Subject: gripper for our desktop arm

Hello,

We build a small desktop robot arm for schools and teaching labs, and we need a two-finger electric gripper for it, 300 a year. Students should be able to pick up a playing card, a small flat box, an egg, or a cup or fruit up to 65 mm across. Whatever it grips should end up centred on the wrist. The grip force must be adjustable from the student's program, and a full stroke should take no more than half a second.

The arm carries 0.3 kg in the gripper, and we want to use all of that. The gripper itself may weigh up to 130 g and reach up to 125 mm beyond the wrist's face. With its fingers closed it must pass through an opening 60 mm wide and 50 mm high. Students bump into things, so it has to survive a 25 N knock at the fingertips. It is used indoors, in clean, dry rooms.

The wrist has a socket of 12.1 mm bore, 18 mm deep, with a steel floor. A slot in its underside, 4.2 mm wide and 10 mm deep from the mouth, reaches 11 mm from the axis. Changing tools must take seconds, without a spanner. The arm's tool port gives 5 V at up to 2 A and a half-duplex TTL data line, on a keyed three-way JST EH connector at 2.5 mm pitch: 1 ground, 2 supply, 3 data. The wrist rolls relative to the port, so the lead must allow for that.

We are aiming at a unit cost of €120, with no more than €4,000 spent on tooling for the whole product. How and where the parts are made is up to you.

Regards

---

**What 0.3 kg asks of a small motor**

The object hangs between two pads by friction. With rubber at a friction of 0.8, each pad must press with 0.3 · 9.81 / (2 · 0.8) = 1.8 N, before any allowance for the arm's acceleration. An egg needs less than a full cup, so the motor must report and limit its effort. The port already offers a data bus at 5 V. A bus servo fits it directly: the Dynamixel XL330-M288, 0.52 N m at stall, 1.5 A, 618°/s unloaded. I let it hold for good with a fifth of its stall torque, about 0.1 N m.

**Moving two fingers equally**

At 65 mm each finger travels 32.5 mm. A screw is out: the servo turns at 103 rpm, less than one turn in half a second, so the lead would have to be about 38 mm.

Opposed racks would keep the pads truly parallel and press harder. But a 65 mm ball puts its contact at least 33 mm ahead of the slides. With a friction of 0.3 and a 20 mm guide, 2 · 0.3 · 33 / 20 = 1, so the slides absorb as much force as reaches the object. Guide and stroke already take 52 mm of the 60 mm opening before any end walls, and I would need bought rails or long, true sliding fits. Round pivots need only drilled holes.

Plain pivoting jaws are simplest. With pads 70 mm from their pivots, though, each would tilt 28° at 65 mm, and a box would be held on its edges.

So each finger rides on a four-bar linkage: a 45 mm crank and a 39.4 mm inner link. It isn't quite a parallelogram. When closed, each pad leans in by about 2°, so the tips meet first and can pinch a card. The price is up to 6.6° of splay when open. The crank swings 67° from fully open to the pads' touch, and the servo is sent 2.4° further to take up play.

A second servo would cost more and keep the fingers in step only by software. I gear the two cranks together instead, 1:1 at 20 mm centres. Module 1 with 20 teeth to the circle gives that distance. If the follower's finger meets the work alone, its teeth carry the whole torque: 0.52 / 0.010 = 52 N. Over the 6.8 mm of face below the teeth's bevel, with a form factor of 0.4, that is 19 MPa, or 10 MPa in a centred grip. The 25° pressure angle gives stout roots, and the working teeth reach down to 0.4 mm above the body for a wider face.

Near closing, the pads' tips move 1.2 mm per degree, or 69 mm per radian, so each presses with 0.52 / (2 · 0.069) = 4 N at stall. At 65 mm the pads' heels move about 23 mm per radian, which gives 11 N. Small, heavy objects are therefore the hard case.

**Printed pieces, drilled holes**

Body, cranks, links and fingers are six different shapes. Six moulds out of €4,000 leaves under €700 each, so none is moulded. Body, links and fingers are printed. They are loaded in several directions, and a filament print could split between its layers, so I choose a tough black resin. The bores that matter are then drilled in jigs, since the fits need about 0.1 mm.

The cranks are milled in aluminium 6082-T6, because a knock on the open jaws would put 63 MPa on a printed tooth. The gaps between the teeth narrow to 1 mm at the roots, so the teeth are wire-cut. Both cranks are then hard-anodised, so that the teeth don't gall on each other, and their sizes hold over that layer. The gears have 0.2 mm of backlash between them, and at 25° they run free until the centres come 0.2 mm too close.

Apart from the servo's own shaft, all seven pivots use one bought part, a 4 x 16 mm stainless pin. A press fit would keep the resin under lasting stress, so each pin slides into a 4.1 mm bore, stops on the drill's point and is bonded in both cheeks of its fork. It turns in the tongue or eye between them. In a grip, the follower's hub carries up to 57 N from the teeth and about 30 N from the arm on 8.7 mm of bore: 87 / (4 · 8.7) = 2.5 MPa, so ball bearings would add only cost.

The crank arms are bowed outward. With the jaws closed, a straight arm of the same 7.8 mm width would run into the body's front wall. The inner links bow outward too, which leaves room for a round object between them.

The drive crank sits on the servo's horn. Three M2 screws hold it down, a pilot centres it, and a 1.6 mm dowel takes the torque: 0.52 / 0.006 = 87 N, or 43 MPa of shear in the steel.

**The wrist and the lead**

I put the linkage's middle plane on the wrist's axis and hang the servo below it. A clamp would need a tool; a magnet on the steel floor doesn't. A 12 mm, 40 N pot magnet screws into a brass hexagon standoff bonded into an 11.8 mm stem, and a 4 mm key under the stem takes the roll. The stem is one piece with the body, and a gusset between the gears braces its wall.

A 25 N knock at the tips acts 109 mm ahead of the socket's mouth. That gives 2,725 N mm on a section modulus of 161 mm³, or 17 MPa in the stem. I estimate about 40 MPa at the body's sharpest corners, which is close to what such a resin bears.

The lead leaves the servo's rear socket and is tied to a post on the body, which takes a pull before it reaches the plug. From there it runs to the port in a free loop, which gives the slack for the roll.

**Order of building**

The standoff is bonded in first, then the servo goes in from below with four M2 screws. The follower slides in sideways under its bridge and gets its pin. The drive crank drops onto the horn with the timing marks together. Links, fingers and their pins follow, then pads, magnet and lead. Once the epoxy has set, the cranks' pivots get a drop of oil. The closed position is taught last.

Pads and lead are easily renewed. The servo isn't: the gears cover its screws, and the servo covers the hole through which the follower's pin could be punched out. That is the price of a compact stack, and the buyer has yet to be asked whether a dead servo may mean a new gripper. If not, the screws and that hole must be made reachable.

**Against the brief**

- Objects to 65 mm: met. The narrowest point, at the pads' heels, opens to 76 mm. A card is pinched at the tips.
- Flat boxes: to be tested. Above about 10 mm they bear on the pads' heels because of the splay. If they tip there, the linkage's pivots must move to reduce it.
- Centred grip: to be tested. Backlash of 0.2 mm at 10 mm radius lets the follower's finger wander about 1.4 mm at the closed tips. The buyer must say how much is allowed; if it is less, a spring has to take up the play.
- 0.3 kg: missed as a lasting hold below about 62 mm; only 0.12 kg hangs at every width. A narrower 0.3 kg needs up to half the stall torque for the seconds of a move. None of these figures has a margin for acceleration; that and the friction of 0.8 are to be tested. Before release a 3 : 1 gear stage, its teeth in aluminium like the cranks', must go between the servo's horn and the drive crank, which gives 3 · 0.1 = 0.3 N m for good, where 2 · 1.8 · 0.069 = 0.25 N m is needed; the servo must then be held to a third of its stall torque, to press no harder than now. The model that follows doesn't have this stage yet, and its room, mass and price have to be worked out.
- Adjustable force: met through the servo's bus. Programs should limit it above 65 mm, where the linkage's force climbs steeply.
- Stroke time: 69° / 618 = 0.11 s unloaded, or about a third of a second with the 3 : 1 stage; to be tested under load.
- Mass: not shown for the finished gripper. The limit is 130 g; the model is specified at 110 g, which is 108 g of pieces and 2 g of lead. Aluminium instead of resin in the cranks takes 14 g of it. The gear stage isn't included and may add 20 g at most; to be confirmed on the scales.
- Reach: met, 109 mm from the wrist's face, where 125 mm is allowed.
- Closed size: the model fits, at 53 x 42.5 mm, but the gear stage has yet to be laid out and must keep within the 60 x 50 mm; the lead's loop stays behind the wrist's face.
- 25 N knock: to be tested, because of those corners and the servo. The corners need larger radii before release. With the jaws closed, half of a sideways knock reaches the mesh: 12.5 · 69 / 10 = 86 N, or 32 MPa at the roots. With the jaws just open, all of a knock on the follower's finger does: 172 N, or 63 MPa, unless the servo gives way first. That may well break a printed tooth, and students won't always close the empty jaws before the arm travels. The cranks' aluminium yields only above 200 MPa, so its teeth bear the 63 MPa easily; the test must also show that the servo survives. Such a knock turns the crank with 25 · 0.069 = 1.7 N m, over three times the stall torque; the 3 : 1 stage, which must be sized for it, would pass on 0.6 N m.
- Tool change: met; unplug the lead, pull, and push the next tool in. With 0.3 kg at 106 mm from the socket's floor, 0.31 N m exceeds the magnet's 40 N · 6 mm = 0.24 N m, so the pads sag about 1 mm until the stem bears.
- Port: met, 1.5 A of the 2 A at 5 V, wired pin to pin. The loop's freedom past the wrist and over its full roll is to be tested, once the buyer has given the port's place and the roll's range.
- Cost: not costed. Quotes must still be set against the €120 a unit and, for the drilling jigs and other tooling, the €4,000. One servo, printing without moulds and one size of pivot pin serve it; the gear stage and the metal cranks count against it.

design.py (build123d, millimetres) builds the pieces and their assembly, and ends with product, the parts list, where each made piece names the folder of its shop programs. Its other words: bodies: what moves as one, the first standing still; joins: how the copies of a body hold; joints: a tree, each at 0 in the pose drawn; flexible: thin and springy; stops: copies that meet at the end of a range; loops: pins that close a linkage; couples: gears, screws, belts and cables; cables: drawn only; order: each copy with the way it comes from, and how far; show: about six seconds of the product at work; stands: false if it is held, hung or bolted down; mounted: what a wall, door or bench holds; part_of: the larger machine; in_place: wound, tied or threaded where it sits; carries: the load of its use; yearly: how many are made in a year; spec: the ratings, loads, sizes and flows of such a product; drives: what moves each axis; tools: tool points with their payload.

FILE: design.py
"""Adaptive two-finger gripper for a desktop arm: one bus servo, two geared cranks, a four-bar linkage to each finger.

X is the opening direction, Y runs from the stem to the tips, Z lies along the pins. The gripper lies on its servo.
Pivots of one side: A crank in body, B crank in finger, C link in finger, D link in body.
"""
from math import acos, atan2, cos, degrees, dist, pi, radians, sin, sqrt, tan

from build123d import *


# Linkage
GEAR_MODULE, GEAR_TEETH = 1, 20
PRESSURE_ANGLE = 25  # stout roots
PITCH_R = GEAR_MODULE * GEAR_TEETH / 2
PIVOT_A = (PITCH_R, 0)
PIVOT_D = (6.5, 21)
CRANK_LENGTH = 45
LINK_LENGTH = 39.4
FINGER_C = (-10.3, 17)  # from B, across and along the grip face
CRANK_ANGLE = 42.3
CRANK_OPEN = 9
SQUEEZE = 2.4  # the servo's closed position lies so many degrees past the pads' touch, which takes up the play of teeth and pins
LEVEL = 34  # middle plane of the linkage and axis of the stem
DEPTH = 16  # fingers and links
EYE_R = 5.5
EDGE_R = 1  # rounding of the printed and milled edges
SIDE_PLAY = 0.3  # on each side of a tongue in its fork

# Pivots: plain pins ISO 2338 4 x 16. Each slides in down to the drill's point, and runs in the tongue.
# It is bonded in both cheeks of its fork, since resin, unlike nylon, bears no lasting press
PIN_D, PIN_L, PIN_CHAMFER, PIN_PROUD = 4, 16, 0.4, 0.5
PIN_BORE = 4.1  # a bond line of 0.05 in the cheeks, and 0.1 of play in the tongue
DRILL_POINT, VENT_D = 118, 1.5  # the vent takes the lower cheek's adhesive, and a punch to drive the pin out
SEAT_BOSS_D, SEAT_BOSS_H = 8, 1  # backs the pin's seat under the lower cheek
LEAD_IN = 0.3

# Servo: Dynamixel XL330, 20 x 34 x 26
SERVO_L, SERVO_W, SERVO_H = 34, 20, 23
SERVO_NOSE = 9.5  # output axis to the near end
SERVO_MID = SERVO_L / 2 - SERVO_NOSE
SERVO_CORNER, SERVO_EDGE = 1.2, 0.4
SERVO_HOLES = (30, 16)
SERVO_PILOT, SERVO_HOLE_DEPTH = 1.6, 8  # case and horn have plain holes for thread-forming screws
SERVO_SEAMS, SEAM = (4, 20), 0.25
HORN_D, HORN_H, HORN_CIRCLE = 16, 3, 12
HORN_SUNK = 0.8  # the horn's rim runs in a recess of the case
HORN_SHAFT_D, HORN_SHAFT_L = 6, 4
BUSH_PLAY, HORN_PLAY = 0.06, 0.2
HORN_SCREW_D, HORN_SCREW_H, HORN_SCREW_SLOT = 5, 1.5, 0.6
HORN_RECESS_D, HORN_RECESS_DEPTH = 5.5, 1.5  # over the centre screw's head
HORN_TOP = SERVO_H + HORN_H
BAY_X = 9.5  # middle of the socket bays, from the output axis
BAY_W, BAY_MOUTH_W, BAY_DEPTH, BAY_H = 10.2, 11, 4.2, 13

# Sockets and plugs: JST EH, three ways at 2.5
WAY_PITCH = 2.5
SOCKET_SIZE, SOCKET_WALL, SOCKET_FLOOR = (10, 3.8, 6), 0.5, 1.6
POST, POST_L, CONTACT_GAP = 0.64, 3.6, 0.6
PLUG_SIZE, PLUG_GRIP_H = (9.5, 3.8, 6.5), 2.1
KEY_W, PLUG_PLAY = 1, 0.1
SOCKET_Y = SERVO_W / 2 - BAY_DEPTH + SOCKET_SIZE[1] / 2

# Lead, 180 long: from the socket on the wrist's side, over a post on the body, to which it is tied, and in a free loop to the arm
WIRE_D, WIRE_PITCH, WIRE_BEND_R = 1.1, 1.15, 4
TIE_X, TIE_Z = 5.5, 15.5
TIE_POST_D, TIE_FLAT, TIE_FOOT_H = 4.6, 1.3, 1.5  # the tie presses the cores on the post's flat, so far from its axis, and the foot keeps the tie on
TIE_W, TIE_T, TIE_HEAD = 2.5, 1, (3.6, 5, 4.7)  # cable tie 2.5 x 100
LOOP_X, LOOP_Y, LOOP_R = -40, -25, 16  # the slack for the wrist's roll
ARM_PLUG = (0, LOOP_Y - 2 * LOOP_R)  # where the lead's free end lies, off the arm

# Thread-forming screws M2 with a socket head, which lock themselves in the servo's plastic
SCREW_D, SCREW_PITCH, HEAD_D, HEAD_H, KEY_AF, KEY_DEPTH = 2, 0.4, 3.8, 2, 1.5, 1.1
SCREW_HOLE, HEAD_HOLE = 2.1, 4.1  # drilled in the pivots' jigs: the gears' centres come within 0.15, and the teeth run free to 0.2
CRADLE_SCREW_L, HUB_SCREW_L = 8, 12

# Body
CRADLE_X, CRADLE_W, CRADLE_R = (-22, 20), 30, 2.5
CRADLE_FLOOR, CRADLE_SKIRT = 5, 4
CRADLE_PLAY = 0.1  # round the servo
CRADLE_TOP = SERVO_H + CRADLE_FLOOR
HORN_HOLE = 16.6
BRIDGE_TOP, BRIDGE_T = 41, 3.2
REAR_WALL_W, REAR_WALL_Y = 15.4, -12.5
FRONT_WALL_W, FRONT_WALL_Y, FRONT_WALL_BEVEL = 22.6, 12, 1.8
BAY_CROWN, BAY_ARC_R, BAY_CORNER_R = 4.3, 35, 4.5  # the bridge's edge round the drive gear
BRIDGE_EDGE, WALL_CORNER_R, WALL_FOOT_R = 8.6, 1.2, 1
LUG_END, LUG_W, LUG_ROOT_R = 15, 9, 4
TONGUE_END, TONGUE_R = 26.5, 5
GEAR_ROOM_R = 11.6  # round each gear
GUSSET_TOP, GUSSET_TOE = 39.5, -5.5  # between the gears, it braces the rear wall on the cradle

# Stem, one piece with the body. The arm's tool socket is taken as 18 deep, with a slot of 4.2 for the key, which takes the roll
WRIST_BORE, STEM_PLAY = 12.1, 0.3  # that socket's bore, in which the stem slides as printed, behind the magnet
STEM_D, STEM_L, STEM_END_R = WRIST_BORE - STEM_PLAY, 15, 0.4
STEM_ROOT_W, STEM_ROOT_L, STEM_ROOT_SUNK = 0.9, 1.6, 0.1  # the blend, which ends just inside the rear wall
STEM_KEY_W, STEM_KEY_L, STEM_KEY_R, STEM_KEY_LEAD = 4, 10, 10, 1  # under the stem, out to that radius
THREAD_D, THREAD_PITCH = 4, 0.7  # the magnet's stud goes in with threadlocker
INSERT_AF, INSERT_L, INSERT_CHAMFER = 7, 10, 0.56  # a hexagon standoff M4, bonded in, is the stud's thread: resin takes no heat-set insert
BOND_LINE = 0.1  # round the insert

# Pot magnet with a threaded stud
MAGNET_D, MAGNET_H, MAGNET_CORE_D, MAGNET_GAP = 12, 5, 9.4, 0.4
STUD_L = 8

# Cranks; X runs from A to B, the bow is on the follower's -Y side
BACKLASH = 0.1  # off each gear's teeth
TIP_R, ROOT_R = PITCH_R + GEAR_MODULE, PITCH_R - 1.25 * GEAR_MODULE
TOOTH_STEP = 360 / GEAR_TEETH
HUB_R, TOOTH_LAND_R = 8.7, 9  # the drive gear's hub, and where the teeth's bevel begins
MARK_ANGLE = 148.5  # the drive gear's marked tooth; the follower's marked gap meets it
MARK_AT, MARK_R, MARK_DEPTH = 6.6, 1.7, 0.8
MARK_CORNER_R = 0.5  # left by a 1 mm cutter
DRIVE_TEETH, DRIVE_BEFORE_MARK = 16, 7
FOLLOWER_TEETH, FOLLOWER_BEFORE_MARK = 11, 5.5
FOLLOWER_GEAR_TOP = 3.2
WORKING_TEETH, WORKING_BEFORE_MARK = 7, 2  # the drive gear's teeth that come into mesh
WORKING_LOW = CRADLE_TOP + 0.4 - LEVEL  # they and the follower's teeth reach down to the cradle, for a wider face
TOOTH_BEVEL = 2.2
ARM_T, ARM_W = 7, 7.8
GEAR_LOW = -ARM_T / 2
BOW_X, BOW_Y, BOW_R = 12, -10.8, 86  # crown and radius of the arm's outer edge
ARM_ROOT_R, ARM_HEEL_X, ARM_HEEL_R = 6, 5, 12
ARM_STEP_X, ARM_RAMP = 36.6, 3.5
NECK_R = 4
EAR_GAP = 6
CRANK_EYE_T = EAR_GAP - 2 * SIDE_PLAY
THRUST_D, THRUST_Z = 8, CRADLE_TOP + SIDE_PLAY / 2 - LEVEL
HUB_HOLE = 6.6
HUB_FACE = HORN_TOP - LEVEL
HUB_SCREW_ANGLES = [-MARK_ANGLE + 90 * k for k in (1, 2, 3)]
HUB_SCREW_SEAT = 1.3  # above the middle plane; the screws go 2.7 into a horn that takes 3 at most
PILOT_D, PILOT_L, PILOT_HOLE, PILOT_WEB = HORN_RECESS_D - 0.1, 1.3, 3.2, 3  # centres the gear in the horn's recess
DOWEL_D, DOWEL_L, DOWEL_OUT, DOWEL_HOLE = SERVO_PILOT, 8, 2.7, 1.65  # bonded in the crank, a push fit in the horn's fourth hole

# Inner link; X runs from D to C
LINK_W, LINK_BOW, LINK_BOW_R = 5.4, 4.3, 75
LINK_BLEND_R = 8
CHEEK_GAP = 9
TONGUE_T = CHEEK_GAP - 2 * SIDE_PLAY
FORK_DEPTH = 9.8

# Finger; origin at B, Y along the grip face
GRIP_X, TIP_Y, TIP_W, TIP_CORNER_R = -17.7, 49, 7.4, 4.5
NECK_W, KNUCKLE_Y, KNUCKLE_R, EAR_BLEND_R = 6, 18.8, 25, 8
HEEL_Y, RECESS_Y, RECESS_R, GRIP_CORNER_R = 25.5, 23.8, 8.5, 1.2
FINGER_TONGUE_R, NOTCH_Y, NOTCH_R = 7, 14.3, 1.2
EAR_DEPTH = 9.3
PAD_L, PAD_W, PAD_T, PAD_CORNER_R = 20, 10, 1.5, 0.5
PAD_END = TIP_Y - EDGE_R


def turned(point, angle, origin=(0, 0)):
    c, s = cos(radians(angle)), sin(radians(angle))
    return origin[0] + point[0] * c - point[1] * s, origin[1] + point[0] * s + point[1] * c


def heading(start, end):
    return degrees(atan2(end[1] - start[1], end[0] - start[0]))


def linkage(crank):
    """B, C, the link's angle and the finger's angle of the +X side, at a crank angle."""
    b = turned((CRANK_LENGTH, 0), crank, PIVOT_A)
    span, coupler = dist(PIVOT_D, b), dist((0, 0), FINGER_C)
    link = heading(PIVOT_D, b) + degrees(acos((LINK_LENGTH**2 + span**2 - coupler**2) / (2 * LINK_LENGTH * span)))
    c = turned((LINK_LENGTH, 0), link, PIVOT_D)
    return b, c, link, heading(b, c) - heading((0, 0), FINGER_C)


def crank_at(gap):
    """The crank angle at which the pads' tips are that far apart."""
    low, high = CRANK_OPEN, 85
    while high - low > 1e-4:
        mid = (low + high) / 2
        b, _, _, finger = linkage(mid)
        low, high = (mid, high) if 2 * turned((GRIP_X - PAD_T, PAD_END), finger, b)[0] > gap else (low, mid)
    return low


PIVOT_B, PIVOT_C, LINK_ANGLE, FINGER_ANGLE = linkage(CRANK_ANGLE)
TO_TOUCH, TO_OPEN = round(crank_at(0) - CRANK_ANGLE, 1), round(CRANK_OPEN - CRANK_ANGLE, 1)
TO_CLOSED = TO_TOUCH + SQUEEZE
SERVO_SCREWS = [(SERVO_MID + i * SERVO_HOLES[0] / 2, j * SERVO_HOLES[1] / 2) for i in (-1, 1) for j in (-1, 1)]
CRADLE_SCREWS = [(x - PITCH_R, y) for x, y in SERVO_SCREWS]
HUB_SCREWS = [turned((HORN_CIRCLE / 2, 0), a) for a in HUB_SCREW_ANGLES]
DOWEL_AT = turned((HORN_CIRCLE / 2, 0), -MARK_ANGLE)
HORN_HOLES = [DOWEL_AT, *HUB_SCREWS]
TIE_Y = TIE_FLAT - CRADLE_W / 2
ON_STEM = Location((0, -CRADLE_W / 2, LEVEL), (90, 0, 0))
POINT_SLOPE = tan(radians(90 - DRILL_POINT / 2))
PIN_REACH = PIN_L - PIN_PROUD - (PIN_BORE / 2 - PIN_D / 2 + PIN_CHAMFER) * POINT_SLOPE  # depth of the full bore, at which the pin's end meets the drill's point


def near(shapes, *points):
    """Of a sketch's corners, the one nearest to each point."""
    return [shapes.sort_by_distance((*p, 0))[0] for p in points]


def rims(part):
    """The edges round the top and the bottom face."""
    layers = part.edges().group_by(Axis.Z)
    return layers[0] + layers[-1]


def slab(outline, low, high, edge=EDGE_R):
    """An outline extruded between two heights, with rounded edges."""
    with BuildPart() as plate:
        with BuildSketch(Plane.XY.offset(low)):
            add(outline)
        extrude(amount=high - low)
        fillet(rims(plate), edge)
    return plate.part


def fork_lips(part, gap, floor):
    """The edges at which a fork of that gap takes in its tongue: those round its two inner faces, but for the one at the floor."""
    inner = [f for f in part.faces().filter_by(Plane.XY) if abs(abs(f.center().Z) - gap / 2) < 1e-6]
    return [e for f in inner for e in f.outer_wire().edges() if not floor(e.center())]


def pin_bore(d, low, high):
    """A bore along Z, with a lead-in at both mouths."""
    r, c = d / 2, LEAD_IN
    with BuildPart() as bore:
        with BuildSketch(Plane.XZ):
            Polygon((0, low), (r + c, low), (r, low + c), (r, high - c), (r + c, high), (0, high), align=None)
        revolve(axis=Axis.Z)
    return bore.part


def fork_bore(top, gap_top, gap_low, bottom):
    """The bore through a fork's two cheeks. It ends in the drill's point, on which the pin stops, and a vent runs on from there."""
    r, c, end = PIN_BORE / 2, LEAD_IN, top - PIN_REACH
    with BuildPart() as bore:
        with BuildSketch(Plane.XZ):
            Polygon((0, bottom), (VENT_D / 2, bottom), (VENT_D / 2, end - (r - VENT_D / 2) * POINT_SLOPE), (r, end), (r, gap_low - c), (r + c, gap_low), (0, gap_low), align=None)
        revolve(axis=Axis.Z)
        add(pin_bore(PIN_BORE, gap_top, top))
    return bore.part


def seat_boss():
    with BuildPart() as boss:
        with Locations((0, 0, -DEPTH / 2)):
            Cylinder(SEAT_BOSS_D / 2, SEAT_BOSS_H, align=(Align.CENTER, Align.CENTER, Align.MAX))
        fillet(boss.edges().group_by(Axis.Z)[0], SEAT_BOSS_H / 2)
    return boss.part


def link_bore(gap):
    """The bore through a fork of a link or a finger, and through its boss."""
    return fork_bore(DEPTH / 2, gap / 2, -gap / 2, -DEPTH / 2 - SEAT_BOSS_H)


def stem():
    """The stem with its root blend, its key and the insert's pocket; z = 0 is the body's rear face, and -y is down."""
    r = STEM_D / 2
    toe = (r + STEM_ROOT_W, -STEM_ROOT_SUNK)
    with BuildPart() as shank:
        with BuildSketch(Plane.XZ) as section:
            with BuildLine():
                Polyline(toe, (toe[0], -EDGE_R), (0, -EDGE_R), (0, STEM_L), (r, STEM_L), (r, STEM_ROOT_L))
                TangentArc((r, STEM_ROOT_L), toe, tangent=(0, -1))
            make_face()
            fillet(near(section.vertices(), (r, STEM_L)), STEM_END_R)
        revolve(axis=Axis.Z)
        with BuildPart() as key:
            Box(STEM_KEY_W, STEM_KEY_R, STEM_KEY_L, align=(Align.CENTER, Align.MAX, Align.MIN))
            chamfer(key.edges().group_by(Axis.Z)[-1], STEM_KEY_LEAD)
        with BuildSketch(Plane.XY.offset(STEM_L)):
            RegularPolygon(INSERT_AF / 2 + BOND_LINE, 6, major_radius=False, rotation=30)
        extrude(amount=-INSERT_L, mode=Mode.SUBTRACT)
        chamfer(shank.faces().sort_by(Axis.Z)[-1].inner_wires()[0].edges(), LEAD_IN)
    return shank.part


def tie_post():
    """The lead's post with its foot, under the cradle's rear skirt; its flat is flush with the skirt's face."""
    foot = TIE_Z - TIE_W / 2 - SIDE_PLAY
    with BuildPart() as post:
        with Locations((TIE_X, TIE_Y, foot)):
            Cylinder(TIE_POST_D / 2, SERVO_H - foot, align=(Align.CENTER, Align.CENTER, Align.MIN))
            Cylinder(TIE_POST_D / 2 + TIE_T, TIE_FOOT_H, align=(Align.CENTER, Align.CENTER, Align.MAX))
        split(bisect_by=Plane.XZ.offset(CRADLE_W / 2), keep=Keep.BOTTOM)
    return post.part


def make_body():
    rear, front, lug = -CRADLE_W / 2, CRADLE_W / 2, LUG_W / 2
    with BuildSketch() as cradle:
        with Locations((sum(CRADLE_X) / 2, 0)):
            RectangleRounded(CRADLE_X[1] - CRADLE_X[0], CRADLE_W, CRADLE_R)
    with BuildSketch() as bridge:
        Polygon((-REAR_WALL_W / 2, rear), (REAR_WALL_W / 2, rear), (REAR_WALL_W / 2, -lug), (LUG_END, -lug), (LUG_END, lug), (BRIDGE_EDGE, lug),
                (BRIDGE_EDGE, FRONT_WALL_Y), (FRONT_WALL_W / 2, FRONT_WALL_Y), (FRONT_WALL_W / 2, front), (-FRONT_WALL_W / 2, front),
                (-FRONT_WALL_W / 2, FRONT_WALL_Y), (-REAR_WALL_W / 2, REAR_WALL_Y), align=None)
        with BuildSketch(mode=Mode.SUBTRACT) as gear_bay:
            with Locations((BAY_CROWN - BAY_ARC_R, 0)):
                Circle(BAY_ARC_R)
            with Locations((0, REAR_WALL_Y)):
                Rectangle(2 * BAY_ARC_R, FRONT_WALL_Y - REAR_WALL_Y, align=(Align.CENTER, Align.MIN), mode=Mode.INTERSECT)
            fillet(near(gear_bay.vertices(), (BAY_CROWN, REAR_WALL_Y), (BAY_CROWN, FRONT_WALL_Y)), BAY_CORNER_R)
        fillet(near(bridge.vertices(), (REAR_WALL_W / 2, -lug), (BRIDGE_EDGE, lug)), LUG_ROOT_R)
        corners = [(LUG_END, -lug), (LUG_END, lug)] + [(side * FRONT_WALL_W / 2, y) for side in (-1, 1) for y in (FRONT_WALL_Y, front)]
        fillet(near(bridge.vertices(), *corners), WALL_CORNER_R)
    with BuildSketch() as tongue:
        with Locations((0, front - FRONT_WALL_BEVEL)):
            Rectangle(FRONT_WALL_W, TONGUE_END - front + FRONT_WALL_BEVEL, align=(Align.CENTER, Align.MIN))
        fillet(tongue.vertices().group_by(Axis.Y)[-1], TONGUE_R)
    with BuildPart() as tower:
        # Two cross walls, and the bridge over the follower's gear
        with BuildSketch(Plane.XY.offset(CRADLE_TOP - 2 * EDGE_R)):
            add(bridge.sketch)
        extrude(amount=BRIDGE_TOP - CRADLE_TOP + 2 * EDGE_R)
        wall_ends = tower.edges().filter_by(Axis.Z).filter_by(lambda e: e.center().Y <= REAR_WALL_Y and abs(e.center().X) > STEM_D / 2)
        fillet(tower.edges().group_by(Axis.Z)[-1] + wall_ends, EDGE_R)
        # Gusset in front of the rear wall, and the room for both gears
        with BuildSketch(Plane.YZ):
            Polygon((REAR_WALL_Y, CRADLE_TOP), (GUSSET_TOE, CRADLE_TOP), (REAR_WALL_Y, GUSSET_TOP), align=None)
        extrude(amount=REAR_WALL_W / 2 - WALL_CORNER_R, both=True)
        with Locations((PITCH_R, 0, CRADLE_TOP), (-PITCH_R, 0, CRADLE_TOP)):
            Cylinder(GEAR_ROOM_R, BRIDGE_TOP - BRIDGE_T - CRADLE_TOP, align=(Align.CENTER, Align.CENTER, Align.MIN), mode=Mode.SUBTRACT)
        # The front wall's bevel, which runs out round the bay's corner and goes on beyond the bridge
        with BuildSketch(Plane.XY.offset(BRIDGE_TOP - FRONT_WALL_BEVEL - EDGE_R)):
            with Locations((BAY_CROWN - EDGE_R, FRONT_WALL_Y - EDGE_R)):
                RectangleRounded(FRONT_WALL_W, FRONT_WALL_Y, BAY_CORNER_R, align=(Align.MAX, Align.MAX))
            with Locations((BRIDGE_EDGE, FRONT_WALL_Y - EDGE_R)):
                Rectangle(LUG_W, lug, align=(Align.MIN, Align.MAX))
        extrude(amount=LUG_W, dir=(0, 1, 1), mode=Mode.SUBTRACT)
    with BuildPart() as feet:
        # The cradle's rounded edge sweeps up into both flanks of the rear wall
        with BuildSketch(Plane.XZ.offset(-rear)) as flanks:
            with Locations((0, CRADLE_TOP)):
                Rectangle(REAR_WALL_W + 4 * WALL_FOOT_R, 2 * EDGE_R, align=(Align.CENTER, Align.MAX))
                Rectangle(REAR_WALL_W, 2 * WALL_FOOT_R, align=(Align.CENTER, Align.MIN))
            fillet(near(flanks.vertices(), (-REAR_WALL_W / 2, CRADLE_TOP), (REAR_WALL_W / 2, CRADLE_TOP)), WALL_FOOT_R)
        extrude(amount=rear - REAR_WALL_Y)
        fillet(feet.edges().filter_by(Plane.XZ).filter_by_position(Axis.Z, CRADLE_TOP, CRADLE_TOP + 1.5 * WALL_FOOT_R), EDGE_R)
    with BuildPart() as body:
        add(slab(cradle.sketch, SERVO_H - CRADLE_SKIRT, CRADLE_TOP))
        add([tower.part, feet.part, tie_post()])
        add(slab(tongue.sketch, LEVEL - TONGUE_T / 2, LEVEL + TONGUE_T / 2, LEAD_IN))
        with Locations(ON_STEM):
            add(stem())
        # Pocket that locates the servo
        with BuildSketch(Plane.XY.offset(SERVO_H)):
            with Locations((SERVO_MID - PITCH_R, 0)):
                RectangleRounded(SERVO_L + 2 * CRADLE_PLAY, SERVO_W + 2 * CRADLE_PLAY, SERVO_CORNER)
        extrude(amount=-CRADLE_SKIRT, mode=Mode.SUBTRACT)
        underside = body.faces().filter_by(Plane.XY).filter_by_position(Axis.Z, TIE_Z, SERVO_H - 1).sort_by(SortBy.AREA)[-1]
        chamfer(underside.inner_wires().sort_by(SortBy.LENGTH)[-1].edges(), LEAD_IN)
        with Locations((-PITCH_R, 0)):
            add(pin_bore(HORN_HOLE, SERVO_H, CRADLE_TOP), mode=Mode.SUBTRACT)
        with Locations(*[(x, y, CRADLE_TOP) for x, y in CRADLE_SCREWS]):
            Cylinder(HEAD_HOLE / 2, HEAD_H, align=(Align.CENTER, Align.CENTER, Align.MAX), mode=Mode.SUBTRACT)
            Cylinder(SCREW_HOLE / 2, CRADLE_FLOOR, align=(Align.CENTER, Align.CENTER, Align.MAX), mode=Mode.SUBTRACT)
        # Pivots
        with Locations(PIVOT_A):
            add(fork_bore(BRIDGE_TOP, BRIDGE_TOP - BRIDGE_T, CRADLE_TOP, SERVO_H), mode=Mode.SUBTRACT)
        with Locations(PIVOT_D, (-PIVOT_D[0], PIVOT_D[1])):
            add(pin_bore(PIN_BORE, LEVEL - TONGUE_T / 2, LEVEL + TONGUE_T / 2), mode=Mode.SUBTRACT)
    return body.part


def tooth():
    """One involute tooth on +X, from the middle of one round root to the middle of the next."""
    base_r = PITCH_R * cos(radians(PRESSURE_ANGLE))
    involute = lambda r: tan(acos(base_r / r)) - acos(base_r / r)
    half = lambda r: degrees((pi * GEAR_MODULE / 2 - BACKLASH) / (2 * PITCH_R) + involute(PITCH_R) - involute(r))
    flank = [turned((r, 0), half(r)) for r in (base_r + (TIP_R - base_r) * (k / 5) ** 2 for k in range(6))]
    root = turned((ROOT_R, 0), TOOTH_STEP / 2)
    with BuildSketch() as one:
        with BuildLine():
            for side in (1, -1):
                Spline(*[(x, side * y) for x, y in flank])
                TangentArc((root[0], side * root[1]), (flank[0][0], side * flank[0][1]), tangent=(root[1], -side * root[0]))
                Line((0, 0), (root[0], side * root[1]))
            ThreePointArc(flank[-1], (TIP_R, 0), (flank[-1][0], -flank[-1][1]))
        make_face()
    return one.sketch


def gear(count, first, low, top):
    """A sector of so many teeth from the angle first on; their upper ends are bevelled to slide into mesh."""
    with BuildPart() as wheel:
        with BuildSketch(Plane.XY.offset(low)):
            with PolarLocations(0, count, first, count * TOOTH_STEP):
                add(tooth())
        extrude(amount=top - low)
        with BuildSketch(Plane.XZ.rotated((0, 0, first - TOOTH_STEP))):
            Polygon((TOOTH_LAND_R, top), (TOOTH_LAND_R + TOOTH_BEVEL, top - TOOTH_BEVEL), (TOOTH_LAND_R + TOOTH_BEVEL, top), align=None)
        revolve(axis=Axis.Z, mode=Mode.SUBTRACT)
    return wheel.part


def crank_arm():
    """The bowed arm from A to its eye at B, which is thinner, to fit between the finger's ears."""
    centre, inner_r = (BOW_X, BOW_Y + BOW_R), BOW_R - ARM_W
    on = lambda r, x: (x, centre[1] - sqrt(r**2 - (x - BOW_X) ** 2))
    tangent = lambda p, side: turned((ARM_ROOT_R, 0), heading((0, 0), p) + side * degrees(acos(ARM_ROOT_R / dist((0, 0), p))))
    heel = on(BOW_R, ARM_HEEL_X)
    with BuildSketch() as outline:
        with BuildLine():
            Line(tangent(heel, -1), heel)
            ThreePointArc(heel, on(BOW_R, BOW_X), on(BOW_R, CRANK_LENGTH))
            Line(on(BOW_R, CRANK_LENGTH), on(inner_r, CRANK_LENGTH))
            ThreePointArc(on(inner_r, CRANK_LENGTH), on(inner_r, BOW_X), on(inner_r, 0))
            Line(on(inner_r, 0), tangent(heel, -1))
        make_face()
        fillet(near(outline.vertices(), heel), ARM_HEEL_R)
        Circle(ARM_ROOT_R)
        with Locations((CRANK_LENGTH, 0)):
            Circle(EYE_R)
        fillet(near(outline.vertices(), on(inner_r, ARM_ROOT_R), on(inner_r, CRANK_LENGTH - EYE_R), on(BOW_R, CRANK_LENGTH - 2)), NECK_R)
    slant = degrees(atan2(ARM_STEP_X - BOW_X, BOW_R))
    with BuildPart() as arm:
        add(slab(outline.sketch, -ARM_T / 2, ARM_T / 2))
        with BuildSketch(Plane(on(BOW_R - ARM_W / 2, ARM_STEP_X), x_dir=turned((1, 0), slant), z_dir=turned((0, -1), slant))):
            Polygon((0, ARM_T / 2), (ARM_RAMP, 0), (0, -ARM_T / 2), (DEPTH, -ARM_T / 2), (DEPTH, ARM_T / 2), align=None)
        extrude(amount=DEPTH, both=True, mode=Mode.SUBTRACT)
        add(slab(outline.sketch, -CRANK_EYE_T / 2, CRANK_EYE_T / 2, LEAD_IN))
        with Locations((CRANK_LENGTH, 0)):
            add(pin_bore(PIN_BORE, -CRANK_EYE_T / 2, CRANK_EYE_T / 2), mode=Mode.SUBTRACT)
    return arm.part


def timing_mark(angle, top):
    with BuildPart() as mark:
        with BuildSketch(Plane.XY.offset(top)) as outline:
            with PolarLocations(MARK_AT, 1, angle):
                RegularPolygon(MARK_R, 3)
            fillet(outline.vertices(), MARK_CORNER_R)
        extrude(amount=MARK_DEPTH, both=True)
    return mark.part


def make_drive_crank():
    with BuildPart() as crank:
        add(mirror(crank_arm(), Plane.XZ, mode=Mode.PRIVATE))
        add(gear(DRIVE_TEETH, -MARK_ANGLE - DRIVE_BEFORE_MARK * TOOTH_STEP, GEAR_LOW, ARM_T / 2))
        with BuildSketch(Plane.XY.offset(WORKING_LOW)):
            with PolarLocations(0, WORKING_TEETH, -MARK_ANGLE - WORKING_BEFORE_MARK * TOOTH_STEP, WORKING_TEETH * TOOTH_STEP):
                add(tooth())
        extrude(amount=GEAR_LOW - WORKING_LOW)
        Cylinder(HUB_R, ARM_T)
        # Spigot through the cradle's floor, seated on the horn, with the pilot and the dowel's hole
        for d, low in ((HORN_D, HUB_FACE), (PILOT_D, HUB_FACE - PILOT_L)):
            with BuildSketch(Plane.XY.offset(low)):
                Circle(d / 2)
            extrude(amount=GEAR_LOW - low)
            chamfer(crank.edges().group_by(Axis.Z)[0], LEAD_IN)
        with Locations((0, 0, ARM_T / 2)):
            CounterBoreHole(PILOT_HOLE / 2, HUB_HOLE / 2, ARM_T / 2 - HUB_FACE - PILOT_WEB)
        with Locations(Location((*DOWEL_AT, HUB_FACE), (180, 0, 0))):
            CounterSinkHole(DOWEL_HOLE / 2, DOWEL_HOLE / 2 + LEAD_IN, DOWEL_L - DOWEL_OUT, 90)
        with Locations(*[(x, y, ARM_T / 2) for x, y in HUB_SCREWS]):
            CounterBoreHole(SCREW_HOLE / 2, HEAD_HOLE / 2, ARM_T / 2 - HUB_SCREW_SEAT)
        add(timing_mark(-MARK_ANGLE, ARM_T / 2), mode=Mode.SUBTRACT)
    return crank.part


def make_follower_crank():
    with BuildPart() as crank:
        add(crank_arm())
        add(gear(FOLLOWER_TEETH, MARK_ANGLE - FOLLOWER_BEFORE_MARK * TOOTH_STEP, WORKING_LOW, FOLLOWER_GEAR_TOP))
        # Thrust face, which keeps the teeth off the cradle
        with BuildSketch(Plane.XY.offset(THRUST_Z)):
            Circle(THRUST_D / 2)
        extrude(amount=GEAR_LOW - THRUST_Z)
        add(pin_bore(PIN_BORE, THRUST_Z, ARM_T / 2), mode=Mode.SUBTRACT)
        add(timing_mark(MARK_ANGLE, FOLLOWER_GEAR_TOP), mode=Mode.SUBTRACT)
    return crank.part


def make_inner_link():
    mid = LINK_LENGTH / 2
    eyes = [(0, 0), (LINK_LENGTH, 0)]
    with BuildSketch() as outline:
        with Locations((mid, LINK_BOW_R - LINK_BOW)):
            Circle(LINK_BOW_R)
            Circle(LINK_BOW_R - LINK_W, mode=Mode.SUBTRACT)
        with Locations((mid, 0)):
            Rectangle(LINK_LENGTH, 2 * EYE_R, mode=Mode.INTERSECT)
        with Locations(*eyes):
            Circle(EYE_R)
        fillet(outline.vertices().filter_by_position(Axis.X, 1, LINK_LENGTH - 1), LINK_BLEND_R)
    with BuildPart() as link:
        add(slab(outline.sketch, -DEPTH / 2, DEPTH / 2))
        with Locations(*eyes):
            Box(2 * FORK_DEPTH, 4 * EYE_R, CHEEK_GAP, mode=Mode.SUBTRACT)
        chamfer(fork_lips(link, CHEEK_GAP, lambda p: abs(p.X - mid) < mid - FORK_DEPTH + 0.01), LEAD_IN)
        with Locations(*eyes):
            add(seat_boss())
            add(link_bore(CHEEK_GAP), mode=Mode.SUBTRACT)
    return link.part


def make_finger():
    neck, low, root = NECK_W / 2, FINGER_C[1] - EYE_R, HEEL_Y + 2 * GRIP_CORNER_R
    with BuildSketch() as outline:
        Polygon((neck, 0), (neck, KNUCKLE_Y), (GRIP_X + TIP_W, TIP_Y), (GRIP_X, TIP_Y), (GRIP_X, HEEL_Y), (-neck, RECESS_Y), (-neck, 0), align=None)
        Circle(EYE_R)
        fillet(near(outline.vertices(), (neck, EYE_R), (-neck, EYE_R)), EAR_BLEND_R)
        fillet(near(outline.vertices(), (neck, KNUCKLE_Y)), KNUCKLE_R)
        fillet(near(outline.vertices(), (GRIP_X + TIP_W, TIP_Y)), TIP_CORNER_R)
        fillet(near(outline.vertices(), (-neck, RECESS_Y)), RECESS_R)
        fillet(near(outline.vertices(), (GRIP_X, TIP_Y), (GRIP_X, HEEL_Y)), GRIP_CORNER_R)
    with BuildSketch() as tongue:
        Polygon((GRIP_X, low), (FINGER_C[0], low), (FINGER_C[0], NOTCH_Y), (0, NOTCH_Y), (0, RECESS_Y), (GRIP_X / 2, root), (GRIP_X, root), align=None)
        fillet(near(tongue.vertices(), (GRIP_X, low)), FINGER_TONGUE_R)
        with Locations(FINGER_C):
            Circle(EYE_R)
        fillet(near(tongue.vertices(), (-neck - NOTCH_R, NOTCH_Y)), NOTCH_R)
    with BuildPart() as finger:
        add(slab(outline.sketch, -DEPTH / 2, DEPTH / 2))
        add(slab(tongue.sketch, -TONGUE_T / 2, TONGUE_T / 2, LEAD_IN))
        Box(4 * EYE_R, 2 * EAR_DEPTH, EAR_GAP, mode=Mode.SUBTRACT)
        chamfer(fork_lips(finger, EAR_GAP, lambda p: p.Y > EAR_DEPTH - 0.01), 2 * LEAD_IN)
        add(seat_boss())
        add(link_bore(EAR_GAP), mode=Mode.SUBTRACT)
        with Locations(FINGER_C):
            add(pin_bore(PIN_BORE, -TONGUE_T / 2, TONGUE_T / 2), mode=Mode.SUBTRACT)
    return finger.part


def make_mirrored_finger():
    """The drive side's finger: its pin, too, goes in from above."""
    with BuildPart() as finger:
        add(mirror(make_finger(), Plane.YZ, mode=Mode.PRIVATE))
    return finger.part


def make_pad():
    with BuildPart() as pad:
        with BuildSketch():
            RectangleRounded(PAD_L, PAD_W, PAD_CORNER_R)
        extrude(amount=PAD_T)
    return pad.part


def plain_pin(d, length):
    with BuildPart() as pin:
        Cylinder(d / 2, length, align=(Align.CENTER, Align.CENTER, Align.MIN))
        chamfer(rims(pin), PIN_CHAMFER * d / PIN_D)
    return pin.part


def make_pin():
    return plain_pin(PIN_D, PIN_L)


def make_dowel():
    return plain_pin(DOWEL_D, DOWEL_L)


def cap_screw(length):
    with BuildPart() as screw:
        Cylinder(HEAD_D / 2, HEAD_H, align=(Align.CENTER, Align.CENTER, Align.MIN))
        Cylinder(SCREW_D / 2, length, align=(Align.CENTER, Align.CENTER, Align.MAX))
        chamfer(rims(screw).filter_by(GeomType.CIRCLE), SCREW_PITCH / 2)
        with BuildSketch(Plane.XY.offset(HEAD_H)):
            RegularPolygon(KEY_AF / 2, 6, major_radius=False)
        extrude(amount=-KEY_DEPTH, mode=Mode.SUBTRACT)
    return screw.part


def make_cradle_screw():
    return cap_screw(CRADLE_SCREW_L)


def make_hub_screw():
    return cap_screw(HUB_SCREW_L)


def make_insert():
    with BuildPart() as insert:
        Cylinder(0.59 * INSERT_AF, INSERT_L, align=(Align.CENTER, Align.CENTER, Align.MIN))
        chamfer(rims(insert), INSERT_CHAMFER)
        with BuildSketch():
            RegularPolygon(INSERT_AF / 2, 6, major_radius=False, rotation=30)
        extrude(amount=INSERT_L, mode=Mode.INTERSECT)
        Hole(THREAD_D / 2)
    return insert.part


def make_cable_tie():
    """Drawn tight round post and lead, with its tail cut flush. The strap leaves the head toward -x and comes back into it from +y."""
    r = TIE_POST_D / 2
    with BuildPart() as tie:
        with Locations((r, -r - TIE_T / 2, 0)):
            Box(*TIE_HEAD, align=(Align.MIN, Align.CENTER, Align.CENTER))
        fillet(tie.edges().filter_by(Axis.X), TIE_T)
        with BuildSketch():
            Circle(r + TIE_T)
            Rectangle(r + TIE_T, r + TIE_T, align=(Align.MIN, Align.MAX))
            Circle(r, mode=Mode.SUBTRACT)
            Rectangle(r, r, align=(Align.MIN, Align.MAX), mode=Mode.SUBTRACT)
        extrude(amount=TIE_W / 2, both=True)
    return tie.part


def make_magnet():
    """Neodymium core in a steel pot; the pot's back is z = 0 and the stud points to -z."""
    with BuildPart() as magnet:
        Cylinder(MAGNET_D / 2, MAGNET_H, align=(Align.CENTER, Align.CENTER, Align.MIN))
        chamfer(rims(magnet), LEAD_IN)
        Cylinder(THREAD_D / 2, STUD_L, align=(Align.CENTER, Align.CENTER, Align.MAX))
        chamfer(magnet.edges().group_by(Axis.Z)[0], THREAD_PITCH / 2)
        with BuildSketch(Plane.XY.offset(MAGNET_H)):
            Circle(MAGNET_CORE_D / 2 + MAGNET_GAP)
            Circle(MAGNET_CORE_D / 2, mode=Mode.SUBTRACT)
        extrude(amount=-MAGNET_GAP, mode=Mode.SUBTRACT)
    return magnet.part


def make_servo_case():
    """Three shells round motor, 288:1 gear train, encoder and board; the output's axis is Z, the back is z = 0."""
    with BuildSketch() as outline:
        with Locations((SERVO_MID, 0)):
            Rectangle(SERVO_L, SERVO_W)
        chamfer(outline.vertices(), SERVO_CORNER)
    with BuildPart() as case:
        extrude(outline.sketch, SERVO_H)
        chamfer(rims(case), SERVO_EDGE)
        with BuildSketch(*[Plane.XY.offset(z) for z in SERVO_SEAMS]):
            add(outline.sketch)
            offset(amount=-SEAM, kind=Kind.INTERSECTION, mode=Mode.SUBTRACT)
        extrude(amount=SEAM, mode=Mode.SUBTRACT)
        # A socket bay in each long side, open to the back
        with Locations((BAY_X, SERVO_W / 2), (BAY_X, -SERVO_W / 2)):
            Box(BAY_W, 2 * BAY_DEPTH, 2 * BAY_H, mode=Mode.SUBTRACT)
            Box(BAY_MOUTH_W, 2 * BAY_DEPTH, 2 * SERVO_SEAMS[0], mode=Mode.SUBTRACT)
        with Locations((0, 0, SERVO_H)):
            CounterBoreHole((HORN_SHAFT_D + BUSH_PLAY) / 2, HORN_D / 2 + HORN_PLAY, HORN_SUNK + HORN_PLAY / 2, HORN_SUNK + HORN_SHAFT_L + HORN_PLAY)
        with Locations(*[(x, y, SERVO_H) for x, y in SERVO_SCREWS]):
            Hole(SERVO_PILOT / 2, SERVO_HOLE_DEPTH)
        with Locations(Plane.XY.rotated((180, 0, 0))):
            with Locations(*SERVO_SCREWS):
                Hole(SCREW_D / 2, SERVO_SEAMS[0] - 1)
    return case.part


def make_servo_horn():
    """Output shaft and horn with its centre screw; z = 0 is the horn's face."""
    with BuildPart() as horn:
        Cylinder(HORN_D / 2, HORN_H + HORN_SUNK, align=(Align.CENTER, Align.CENTER, Align.MAX))
        Cylinder(HORN_SHAFT_D / 2, HORN_H + HORN_SUNK + HORN_SHAFT_L, align=(Align.CENTER, Align.CENTER, Align.MAX))
        with Locations(*HORN_HOLES):
            Hole(SERVO_PILOT / 2)
        CounterSinkHole(HORN_RECESS_D / 2, HORN_RECESS_D / 2 + LEAD_IN, HORN_RECESS_DEPTH, 90)
        with BuildSketch(Plane.XY.offset(-HORN_RECESS_DEPTH)):
            Circle(HORN_RECESS_D / 2)
            Circle(HORN_SCREW_D / 2, mode=Mode.SUBTRACT)
            Rectangle(HORN_SCREW_D / 2, HORN_SCREW_SLOT)
            Rectangle(HORN_SCREW_SLOT, HORN_SCREW_D / 2)
        extrude(amount=-HORN_SCREW_H, mode=Mode.SUBTRACT)
    return horn.part


def make_servo_socket():
    """Shrouded header; z = 0 is its seat on the servo's board, the mouth is toward -z and the key slots are on -y."""
    w, t, h = SOCKET_SIZE
    with BuildPart() as socket:
        Box(w, t, h, align=(Align.CENTER, Align.CENTER, Align.MAX))
        with BuildSketch(Plane.XY.offset(-SOCKET_FLOOR)):
            Rectangle(w - 2 * SOCKET_WALL, t - 2 * SOCKET_WALL)
            with Locations((0, -t / 2)), GridLocations(WAY_PITCH, 0, 3, 1):
                Rectangle(KEY_W, t)
            with GridLocations(WAY_PITCH, 0, 3, 1):
                Rectangle(POST, POST, mode=Mode.SUBTRACT)
        extrude(amount=SOCKET_FLOOR - h, mode=Mode.SUBTRACT)
        with Locations((0, 0, -SOCKET_FLOOR - POST_L)):
            Box(w - 2 * SOCKET_WALL, t - 2 * SOCKET_WALL, h, align=(Align.CENTER, Align.CENTER, Align.MAX), mode=Mode.SUBTRACT)
    return socket.part


def make_plug():
    """Crimp housing; z = 0 is its nose, the wires leave toward -z and the keys are on -y."""
    w, t, h = PLUG_SIZE
    with BuildPart() as plug:
        with BuildSketch():
            Rectangle(SOCKET_SIZE[0] - 2 * SOCKET_WALL - PLUG_PLAY, t - 2 * SOCKET_WALL - PLUG_PLAY)
            with Locations((0, -t / 4)), GridLocations(WAY_PITCH, 0, 3, 1):
                Rectangle(KEY_W - PLUG_PLAY, t / 2)
        extrude(amount=PLUG_GRIP_H - h)
        with Locations((0, 0, -h)):
            Box(w, t, PLUG_GRIP_H, align=(Align.CENTER, Align.CENTER, Align.MIN))
        with GridLocations(WAY_PITCH, 0, 3, 1):
            Box(CONTACT_GAP, CONTACT_GAP, 2 * (POST_L + PLUG_PLAY), mode=Mode.SUBTRACT)
        with Locations((0, 0, -h)), GridLocations(WAY_PITCH, 0, 3, 1):
            Cylinder(WIRE_D / 2 + PLUG_PLAY, 2 * PLUG_GRIP_H, mode=Mode.SUBTRACT)
    return plug.part


def at(point, angle=0, z=LEVEL):
    """A place on either side."""
    return Location((*point, z), (0, 0, angle))


def opposite(place):
    """The same place on the drive side, for a piece that is turned over."""
    return Location((0, 0, 2 * LEVEL), (0, 180, 0)) * place

if __name__ == "__main__":
    body, drive_crank, follower_crank, inner_link = make_body(), make_drive_crank(), make_follower_crank(), make_inner_link()
    finger, mirrored_finger, pad = make_finger(), make_mirrored_finger(), make_pad()
    insert, magnet, cable_tie = make_insert(), make_magnet(), make_cable_tie()
    servo_case, servo_horn, servo_socket, plug = make_servo_case(), make_servo_horn(), make_servo_socket(), make_plug()
    pin, dowel, cradle_screw, hub_screw = make_pin(), make_dowel(), make_cradle_screw(), make_hub_screw()
    on_drive, on_finger = at((-PITCH_R, 0), 180 - CRANK_ANGLE), at(PIVOT_B, FINGER_ANGLE)
    on_grip = on_finger * Plane((GRIP_X, PAD_END - PAD_L / 2, 0), x_dir=(0, 1, 0), z_dir=(-1, 0, 0)).location
    rear_bay, front_bay = at((BAY_X - PITCH_R, -SOCKET_Y), 0, BAY_H), at((BAY_X - PITCH_R, SOCKET_Y), 180, BAY_H)
    assembly = Compound(children=[
        Location((0, 0, 0)) * body,  # Body-1
        ON_STEM * Location((0, 0, STEM_L - INSERT_L)) * insert,  # Insert-1
        ON_STEM * Location((0, 0, STEM_L)) * magnet,  # Magnet-1
        Location((-PITCH_R, 0, 0)) * servo_case,  # Servo case-1
        on_drive * Location((0, 0, HUB_FACE)) * servo_horn,  # Servo horn-1
        rear_bay * servo_socket,  # Servo socket-1
        front_bay * servo_socket,  # Servo socket-2
        rear_bay * Location((0, 0, -SOCKET_FLOOR)) * plug,  # Plug-1
        Location((ARM_PLUG[0] + PLUG_SIZE[2], ARM_PLUG[1], PLUG_SIZE[1] / 2), (0, 90, 90)) * plug,  # Plug-2
        Location((TIE_X, TIE_Y, TIE_Z)) * cable_tie,  # Cable tie-1
        *[Location((x, y, CRADLE_TOP - HEAD_H)) * cradle_screw for x, y in CRADLE_SCREWS],  # Cradle screw
        on_drive * drive_crank,  # Drive crank-1
        on_drive * Location((*DOWEL_AT, HUB_FACE - DOWEL_OUT)) * dowel,  # Dowel-1
        *[on_drive * Location((x, y, HUB_SCREW_SEAT)) * hub_screw for x, y in HUB_SCREWS],  # Hub screw
        at(PIVOT_A, CRANK_ANGLE) * follower_crank,  # Follower crank-1
        at((-PIVOT_C[0], PIVOT_C[1]), -LINK_ANGLE) * inner_link,  # Inner link-1
        at(PIVOT_D, LINK_ANGLE) * inner_link,  # Inner link-2
        at((-PIVOT_B[0], PIVOT_B[1]), -FINGER_ANGLE) * mirrored_finger,  # Mirrored finger-1
        on_finger * finger,  # Finger-1
        opposite(on_grip) * pad,  # Pad-1
        on_grip * pad,  # Pad-2
        at(PIVOT_A, 0, BRIDGE_TOP + PIN_PROUD - PIN_L) * pin,  # Pin-1
        *[at((side * x, y), 0, LEVEL + DEPTH / 2 + PIN_PROUD - PIN_L) * pin for x, y in (PIVOT_D, PIVOT_C, PIVOT_B) for side in (-1, 1)],  # Pin
    ])


def pivot(point, side):
    return [side * point[0], point[1], LEVEL]


def outward(side):
    """Along the inner link, away from the body."""
    return [side * cos(radians(LINK_ANGLE)), sin(radians(LINK_ANGLE)), 0]


def wire(way):
    """One core of the lead, way -1, 0 or 1: down out of the servo's plug, up the post, out under the wrist, and round the loop into the plug for the arm."""
    x, r, low, apart, close = BAY_X - PITCH_R, WIRE_BEND_R, WIRE_D / 2 + 0.2, way * WAY_PITCH, way * WIRE_PITCH
    mouth, end_z = BAY_H - SOCKET_FLOOR - PLUG_SIZE[2], PLUG_SIZE[1] / 2
    post_x, post_y, tied = TIE_X + WIRE_D / 2 + close, -(CRADLE_W + WIRE_D) / 2, TIE_Z + TIE_W / 2
    bow = post_y - r - LOOP_Y + close
    across = (post_x - x - apart, post_y + SOCKET_Y)
    stations = [([x + apart, -SOCKET_Y, z], DOWN) for z in (mouth + PLUG_GRIP_H, low + r)]
    stations += [([post_x - across[0] / 2, post_y - across[1] / 2, low], [*turned((1, 0), heading((0, 0), across)), 0])]
    stations += [([post_x, post_y, z], UP) for z in (low + r, tied)]
    stations += [([post_x, post_y - r, tied + r], [0, -1, 0]), ([post_x - bow, LOOP_Y - close, tied + r], [-1, 0, 0])]
    stations += [([*turned((0, LOOP_R - close), a, (LOOP_X, LOOP_Y - LOOP_R)), z], [*turned((-1, 0), a), 0]) for a, z in ((0, r), (90, end_z), (180, end_z))]
    stations += [([ARM_PLUG[0] + inside, ARM_PLUG[1] + apart, end_z], [1, 0, 0]) for inside in (0, PLUG_GRIP_H)]
    return {"d": WIRE_D, "finish": "black rubber", "through": [["frame", *station] for station in stations]}


def thread(male, d, pitch, length):
    """Along a piece's Z from its origin; a negative pitch forms its own thread."""
    return [{"male": male, "d": d, "pitch": pitch, "from": [0, 0, 0], "to": [0, 0, length]}]


def forming_screw(length):
    return {"bought": f"thread-forming socket head screw M{SCREW_D} x {length} for plastics", **STAINLESS, "threads": thread(True, SCREW_D, -SCREW_PITCH, -length)}


PRINTED = {"material": "resin", "finish": "#202124 plastic"}
MILLED = {"material": "aluminium 6082", "finish": "black anodised aluminium"}  # T6, with wire-cut teeth, then hard-anodised
STAINLESS = {"material": "stainless steel 304", "finish": "stainless steel"}
SERVO = "bus servo Dynamixel XL330-M288, 5 V, 1.5 A and 0.52 N m at stall, 288:1, with 12-bit encoder and driver"
STALL_TORQUE, FREE_SPEED = 0.52, 618  # N m, degrees a second
UP, DOWN = [0, 0, 1], [0, 0, -1]
GRIP_POINT = turned((GRIP_X - PAD_T, PAD_END - PAD_L), FINGER_ANGLE, PIVOT_B)
SIDES = [("left", -1, "drive crank"), ("right", 1, "follower crank")]

product = {
    "name": "Adaptive two-finger gripper",
    "yearly": 300,
    "part_of": "desktop robot arm",
    "stands": False,
    "mounted": ["Body-1", "Magnet-1"],
    "pieces": {
        "Body": {"folder": "body", **PRINTED},
        "Drive crank": {"folder": "drive_crank", **MILLED},
        "Follower crank": {"folder": "follower_crank", **MILLED},
        "Inner link": {"folder": "inner_link", **PRINTED},
        "Finger": {"folder": "finger", **PRINTED},
        "Mirrored finger": {"folder": "mirrored_finger", **PRINTED},
        "Pad": {"folder": "pad", "material": "rubber NBR", "finish": "black rubber"},
        "Pin": {"bought": f"ISO2338 {PIN_D}x{PIN_L}", **STAINLESS},
        "Dowel": {"bought": f"dowel pin {DOWEL_D} h8 x {DOWEL_L}", **STAINLESS},
        "Cradle screw": forming_screw(CRADLE_SCREW_L),
        "Hub screw": forming_screw(HUB_SCREW_L),
        "Insert": {"bought": f"hexagon standoff M{THREAD_D} x {INSERT_L}, female-female, {INSERT_AF} across flats, brass", "material": "brass", "finish": "brass",
                   "threads": thread(False, THREAD_D, THREAD_PITCH, INSERT_L)},
        "Magnet": {"bought": "neodymium pot magnet 12 x 5 with M4 x 8 stud, 40 N", "material": "steel", "finish": "chrome", "grams": 5,
                   "threads": thread(True, THREAD_D, THREAD_PITCH, -STUD_L)},
        "Servo case": {"bought": SERVO, "material": "PA6-GF30", "finish": "#303134 plastic", "grams": 16.6},
        "Servo horn": {"bought": SERVO, "material": "PA6-GF30", "finish": "#303134 plastic", "grams": 1},
        "Servo socket": {"bought": SERVO, "material": "PA6", "finish": "white plastic", "grams": 0.2},
        "Plug": {"bought": "keyed crimp plug JST EHR-3, 3 A", "material": "PA6", "finish": "white plastic", "grams": 0.3},
        "Cable tie": {"bought": "cable tie 2.5 x 100, nylon, 80 N", "material": "pa66", "finish": "black plastic", "grams": 0.3, "flexible": True},
    },
    "bodies": {
        "frame": ["Body-1"],
        "drive crank": ["Drive crank-1", "Servo horn-1", "Dowel-1", "Hub screw-1", "Hub screw-2", "Hub screw-3"],
        "follower crank": ["Follower crank-1"],
        "left link": ["Inner link-1", "Pin-2", "Pin-4"],
        "right link": ["Inner link-2", "Pin-3", "Pin-5"],
        "left finger": ["Mirrored finger-1", "Pad-1", "Pin-6"],
        "right finger": ["Finger-1", "Pad-2", "Pin-7"],
    },
    "joins": [
        ["Pin-1", "Body-1", "glue"], ["Pin-2", "Inner link-1", "glue"], ["Pin-3", "Inner link-2", "glue"], ["Pin-4", "Inner link-1", "glue"],
        ["Pin-5", "Inner link-2", "glue"], ["Pin-6", "Mirrored finger-1", "glue"], ["Pin-7", "Finger-1", "glue"],
        ["Dowel-1", "Drive crank-1", "glue"], ["Insert-1", "Body-1", "glue"],
        ["Pad-1", "Mirrored finger-1", "glue"], ["Pad-2", "Finger-1", "glue"],
        ["Cable tie-1", "Body-1", "tie"],
        ["Plug-1", "Servo socket-1", "press"],  # held by its contacts' spring, and pulled by hand
    ],
    "joints": [
        {"name": "grip", "type": "hinge", "on": "frame", "moves": "drive crank", "at": pivot(PIVOT_A, -1), "axis": DOWN, "range": [TO_OPEN, TO_CLOSED]},
        {"name": "follower", "type": "hinge", "on": "frame", "moves": "follower crank", "at": pivot(PIVOT_A, 1), "axis": DOWN},
        *[{"name": f"{name} knuckle", "type": "hinge", "on": crank, "moves": f"{name} finger", "at": pivot(PIVOT_B, side), "axis": UP} for name, side, crank in SIDES],
        *[{"name": f"{name} link pivot", "type": "hinge", "on": "frame", "moves": f"{name} link", "at": pivot(PIVOT_D, side), "axis": UP} for name, side, _ in SIDES],
    ],
    "loops": [{"between": [f"{name} link", f"{name} finger"], "at": pivot(PIVOT_C, side), "axis": UP} for name, side, _ in SIDES],
    "couples": [{"follows": "follower", "drive": "grip", "ratio": -1, "between": ["Follower crank-1", "Drive crank-1"]}],
    "stops": [{"joint": "grip", "at": TO_TOUCH, "between": ["Pad-1", "Pad-2"]}],
    # The servo closes with all its torque, and then holds with a fifth of it, which it bears for good.
    # At stall the teeth's roots carry 10 MPa in a centred grip, and 20 if one finger meets the work alone.
    "drives": [{"joint": "grip", "by": ["Servo case-1", "Servo horn-1"], "rated": round(STALL_TORQUE / 5, 2), "peak": STALL_TORQUE, "speed": FREE_SPEED, "brake": False}],
    # At stall each pad presses with 4 N when closed, 6 N at an opening of 40 and 9 N at 60. With a friction of 0.8, the arm's 0.3 kg hangs on the
    # lasting torque if it is 62 wide or more (a cup, a fruit). Narrower, it takes up to half the stall torque, which the servo gives for the
    # seconds of a move; the lasting torque holds 0.12 kg at any width. The gripper has no rating of its own: this is the arm's
    "tools": [{"on": "Pad-2", "at": pivot(GRIP_POINT, 1), "payload_kg": 0.3}],
    # Supply: one rail, 5 V and 1.5 A at stall, from the arm's tool socket; the arm's stop button cuts it.
    # Motor and encoder: driven and read by the board in the servo, which also limits current and temperature. No brake, fan or other sensor.
    # Lead: 1 ground, 2 +5 V and 3 half-duplex TTL data, 0.2 mm2 each, pin to pin from Plug-2 (arm) past the tie to Plug-1 (servo). The front socket is the bus's spare.
    "cables": [wire(way) for way in (-1, 0, 1)],
    "order": [
        {"put": ["Body-1"]},
        {"put": ["Insert-1"], "from": [0, -1, 0], "travel": 15},
        {"put": ["Servo case-1", "Servo horn-1", "Servo socket-1", "Servo socket-2"], "from": DOWN, "travel": 12},
        {"put": [f"Cradle screw-{k}" for k in range(1, 5)], "from": UP, "travel": 25},  # tightened for good here, before the gears cover them
        # The servo now covers the vent of the follower's pin: 3 mm3 of epoxy go on the wall of its seat before the crank goes in, and the vent takes the surplus.
        {"put": ["Follower crank-1"], "from": [1, 0, 0], "travel": 25},
        # No pin is pressed: each slides in to its seat. Epoxy is then dosed at its mouth and, at B, C and D, its vent; the lead-ins inside the fork keep it off the tongue.
        {"put": ["Pin-1"], "from": UP, "travel": 20},
        {"group": "drive gear", "steps": [{"put": ["Drive crank-1"]}, {"put": ["Dowel-1"], "from": DOWN, "travel": 10}]},
        {"put": ["@drive gear"], "from": UP, "travel": 20},  # timing marks together, teeth greased; any hole of the horn will do, as the zero is taught with the pads closed
        {"put": [f"Hub screw-{k}" for k in range(1, 4)], "from": UP, "travel": 20},  # 0.06 N m: they only keep the gear on its pilot and dowel
        *[{"put": [f"Inner link-{k}"], "from": outward(side), "travel": 20} for k, side in ((1, -1), (2, 1))],
        {"put": ["Pin-2", "Pin-3"], "from": UP, "travel": 20},
        *[{"put": [copy], "from": outward(side), "travel": 25} for copy, side in (("Mirrored finger-1", -1), ("Finger-1", 1))],
        {"put": ["Pin-4", "Pin-5", "Pin-6", "Pin-7"], "from": UP, "travel": 20},
        {"put": ["Pad-1"], "from": [1, 0, 0], "travel": 10},
        {"put": ["Pad-2"], "from": [-1, 0, 0], "travel": 10},
        {"put": ["Magnet-1"], "from": [0, -1, 0], "travel": 12},
        {"put": ["Plug-1"], "from": DOWN, "travel": 15},
        {"put": ["Plug-2"], "from": [1, 0, 0], "travel": 15},
        {"put": ["Cable tie-1"], "in_place": "tied"},
    ],
    "show": [
        {"move": {"grip": TO_OPEN}, "seconds": 1.2},
        {"move": {"grip": TO_TOUCH}, "seconds": 1.8},
        {"move": {"grip": TO_TOUCH}, "seconds": 0.5},
        {"move": {"grip": TO_OPEN}, "seconds": 1.5},
        {"move": {"grip": 0}, "seconds": 1},
    ],
    "spec": {
        "grams": 110,
        "volts": 5,
        "watts": 7.5,
        "loads": [{"joint": "grip", "newton_metres": STALL_TORQUE}, {"on": "Pad-1", "newtons": 8, "way": [-1, 0, 0]}, {"on": "Pad-2", "newtons": 8, "way": [1, 0, 0]}],
    },
    "carries": [{"on": ["Pad-1", "Pad-2"], "newtons": 3}],
}
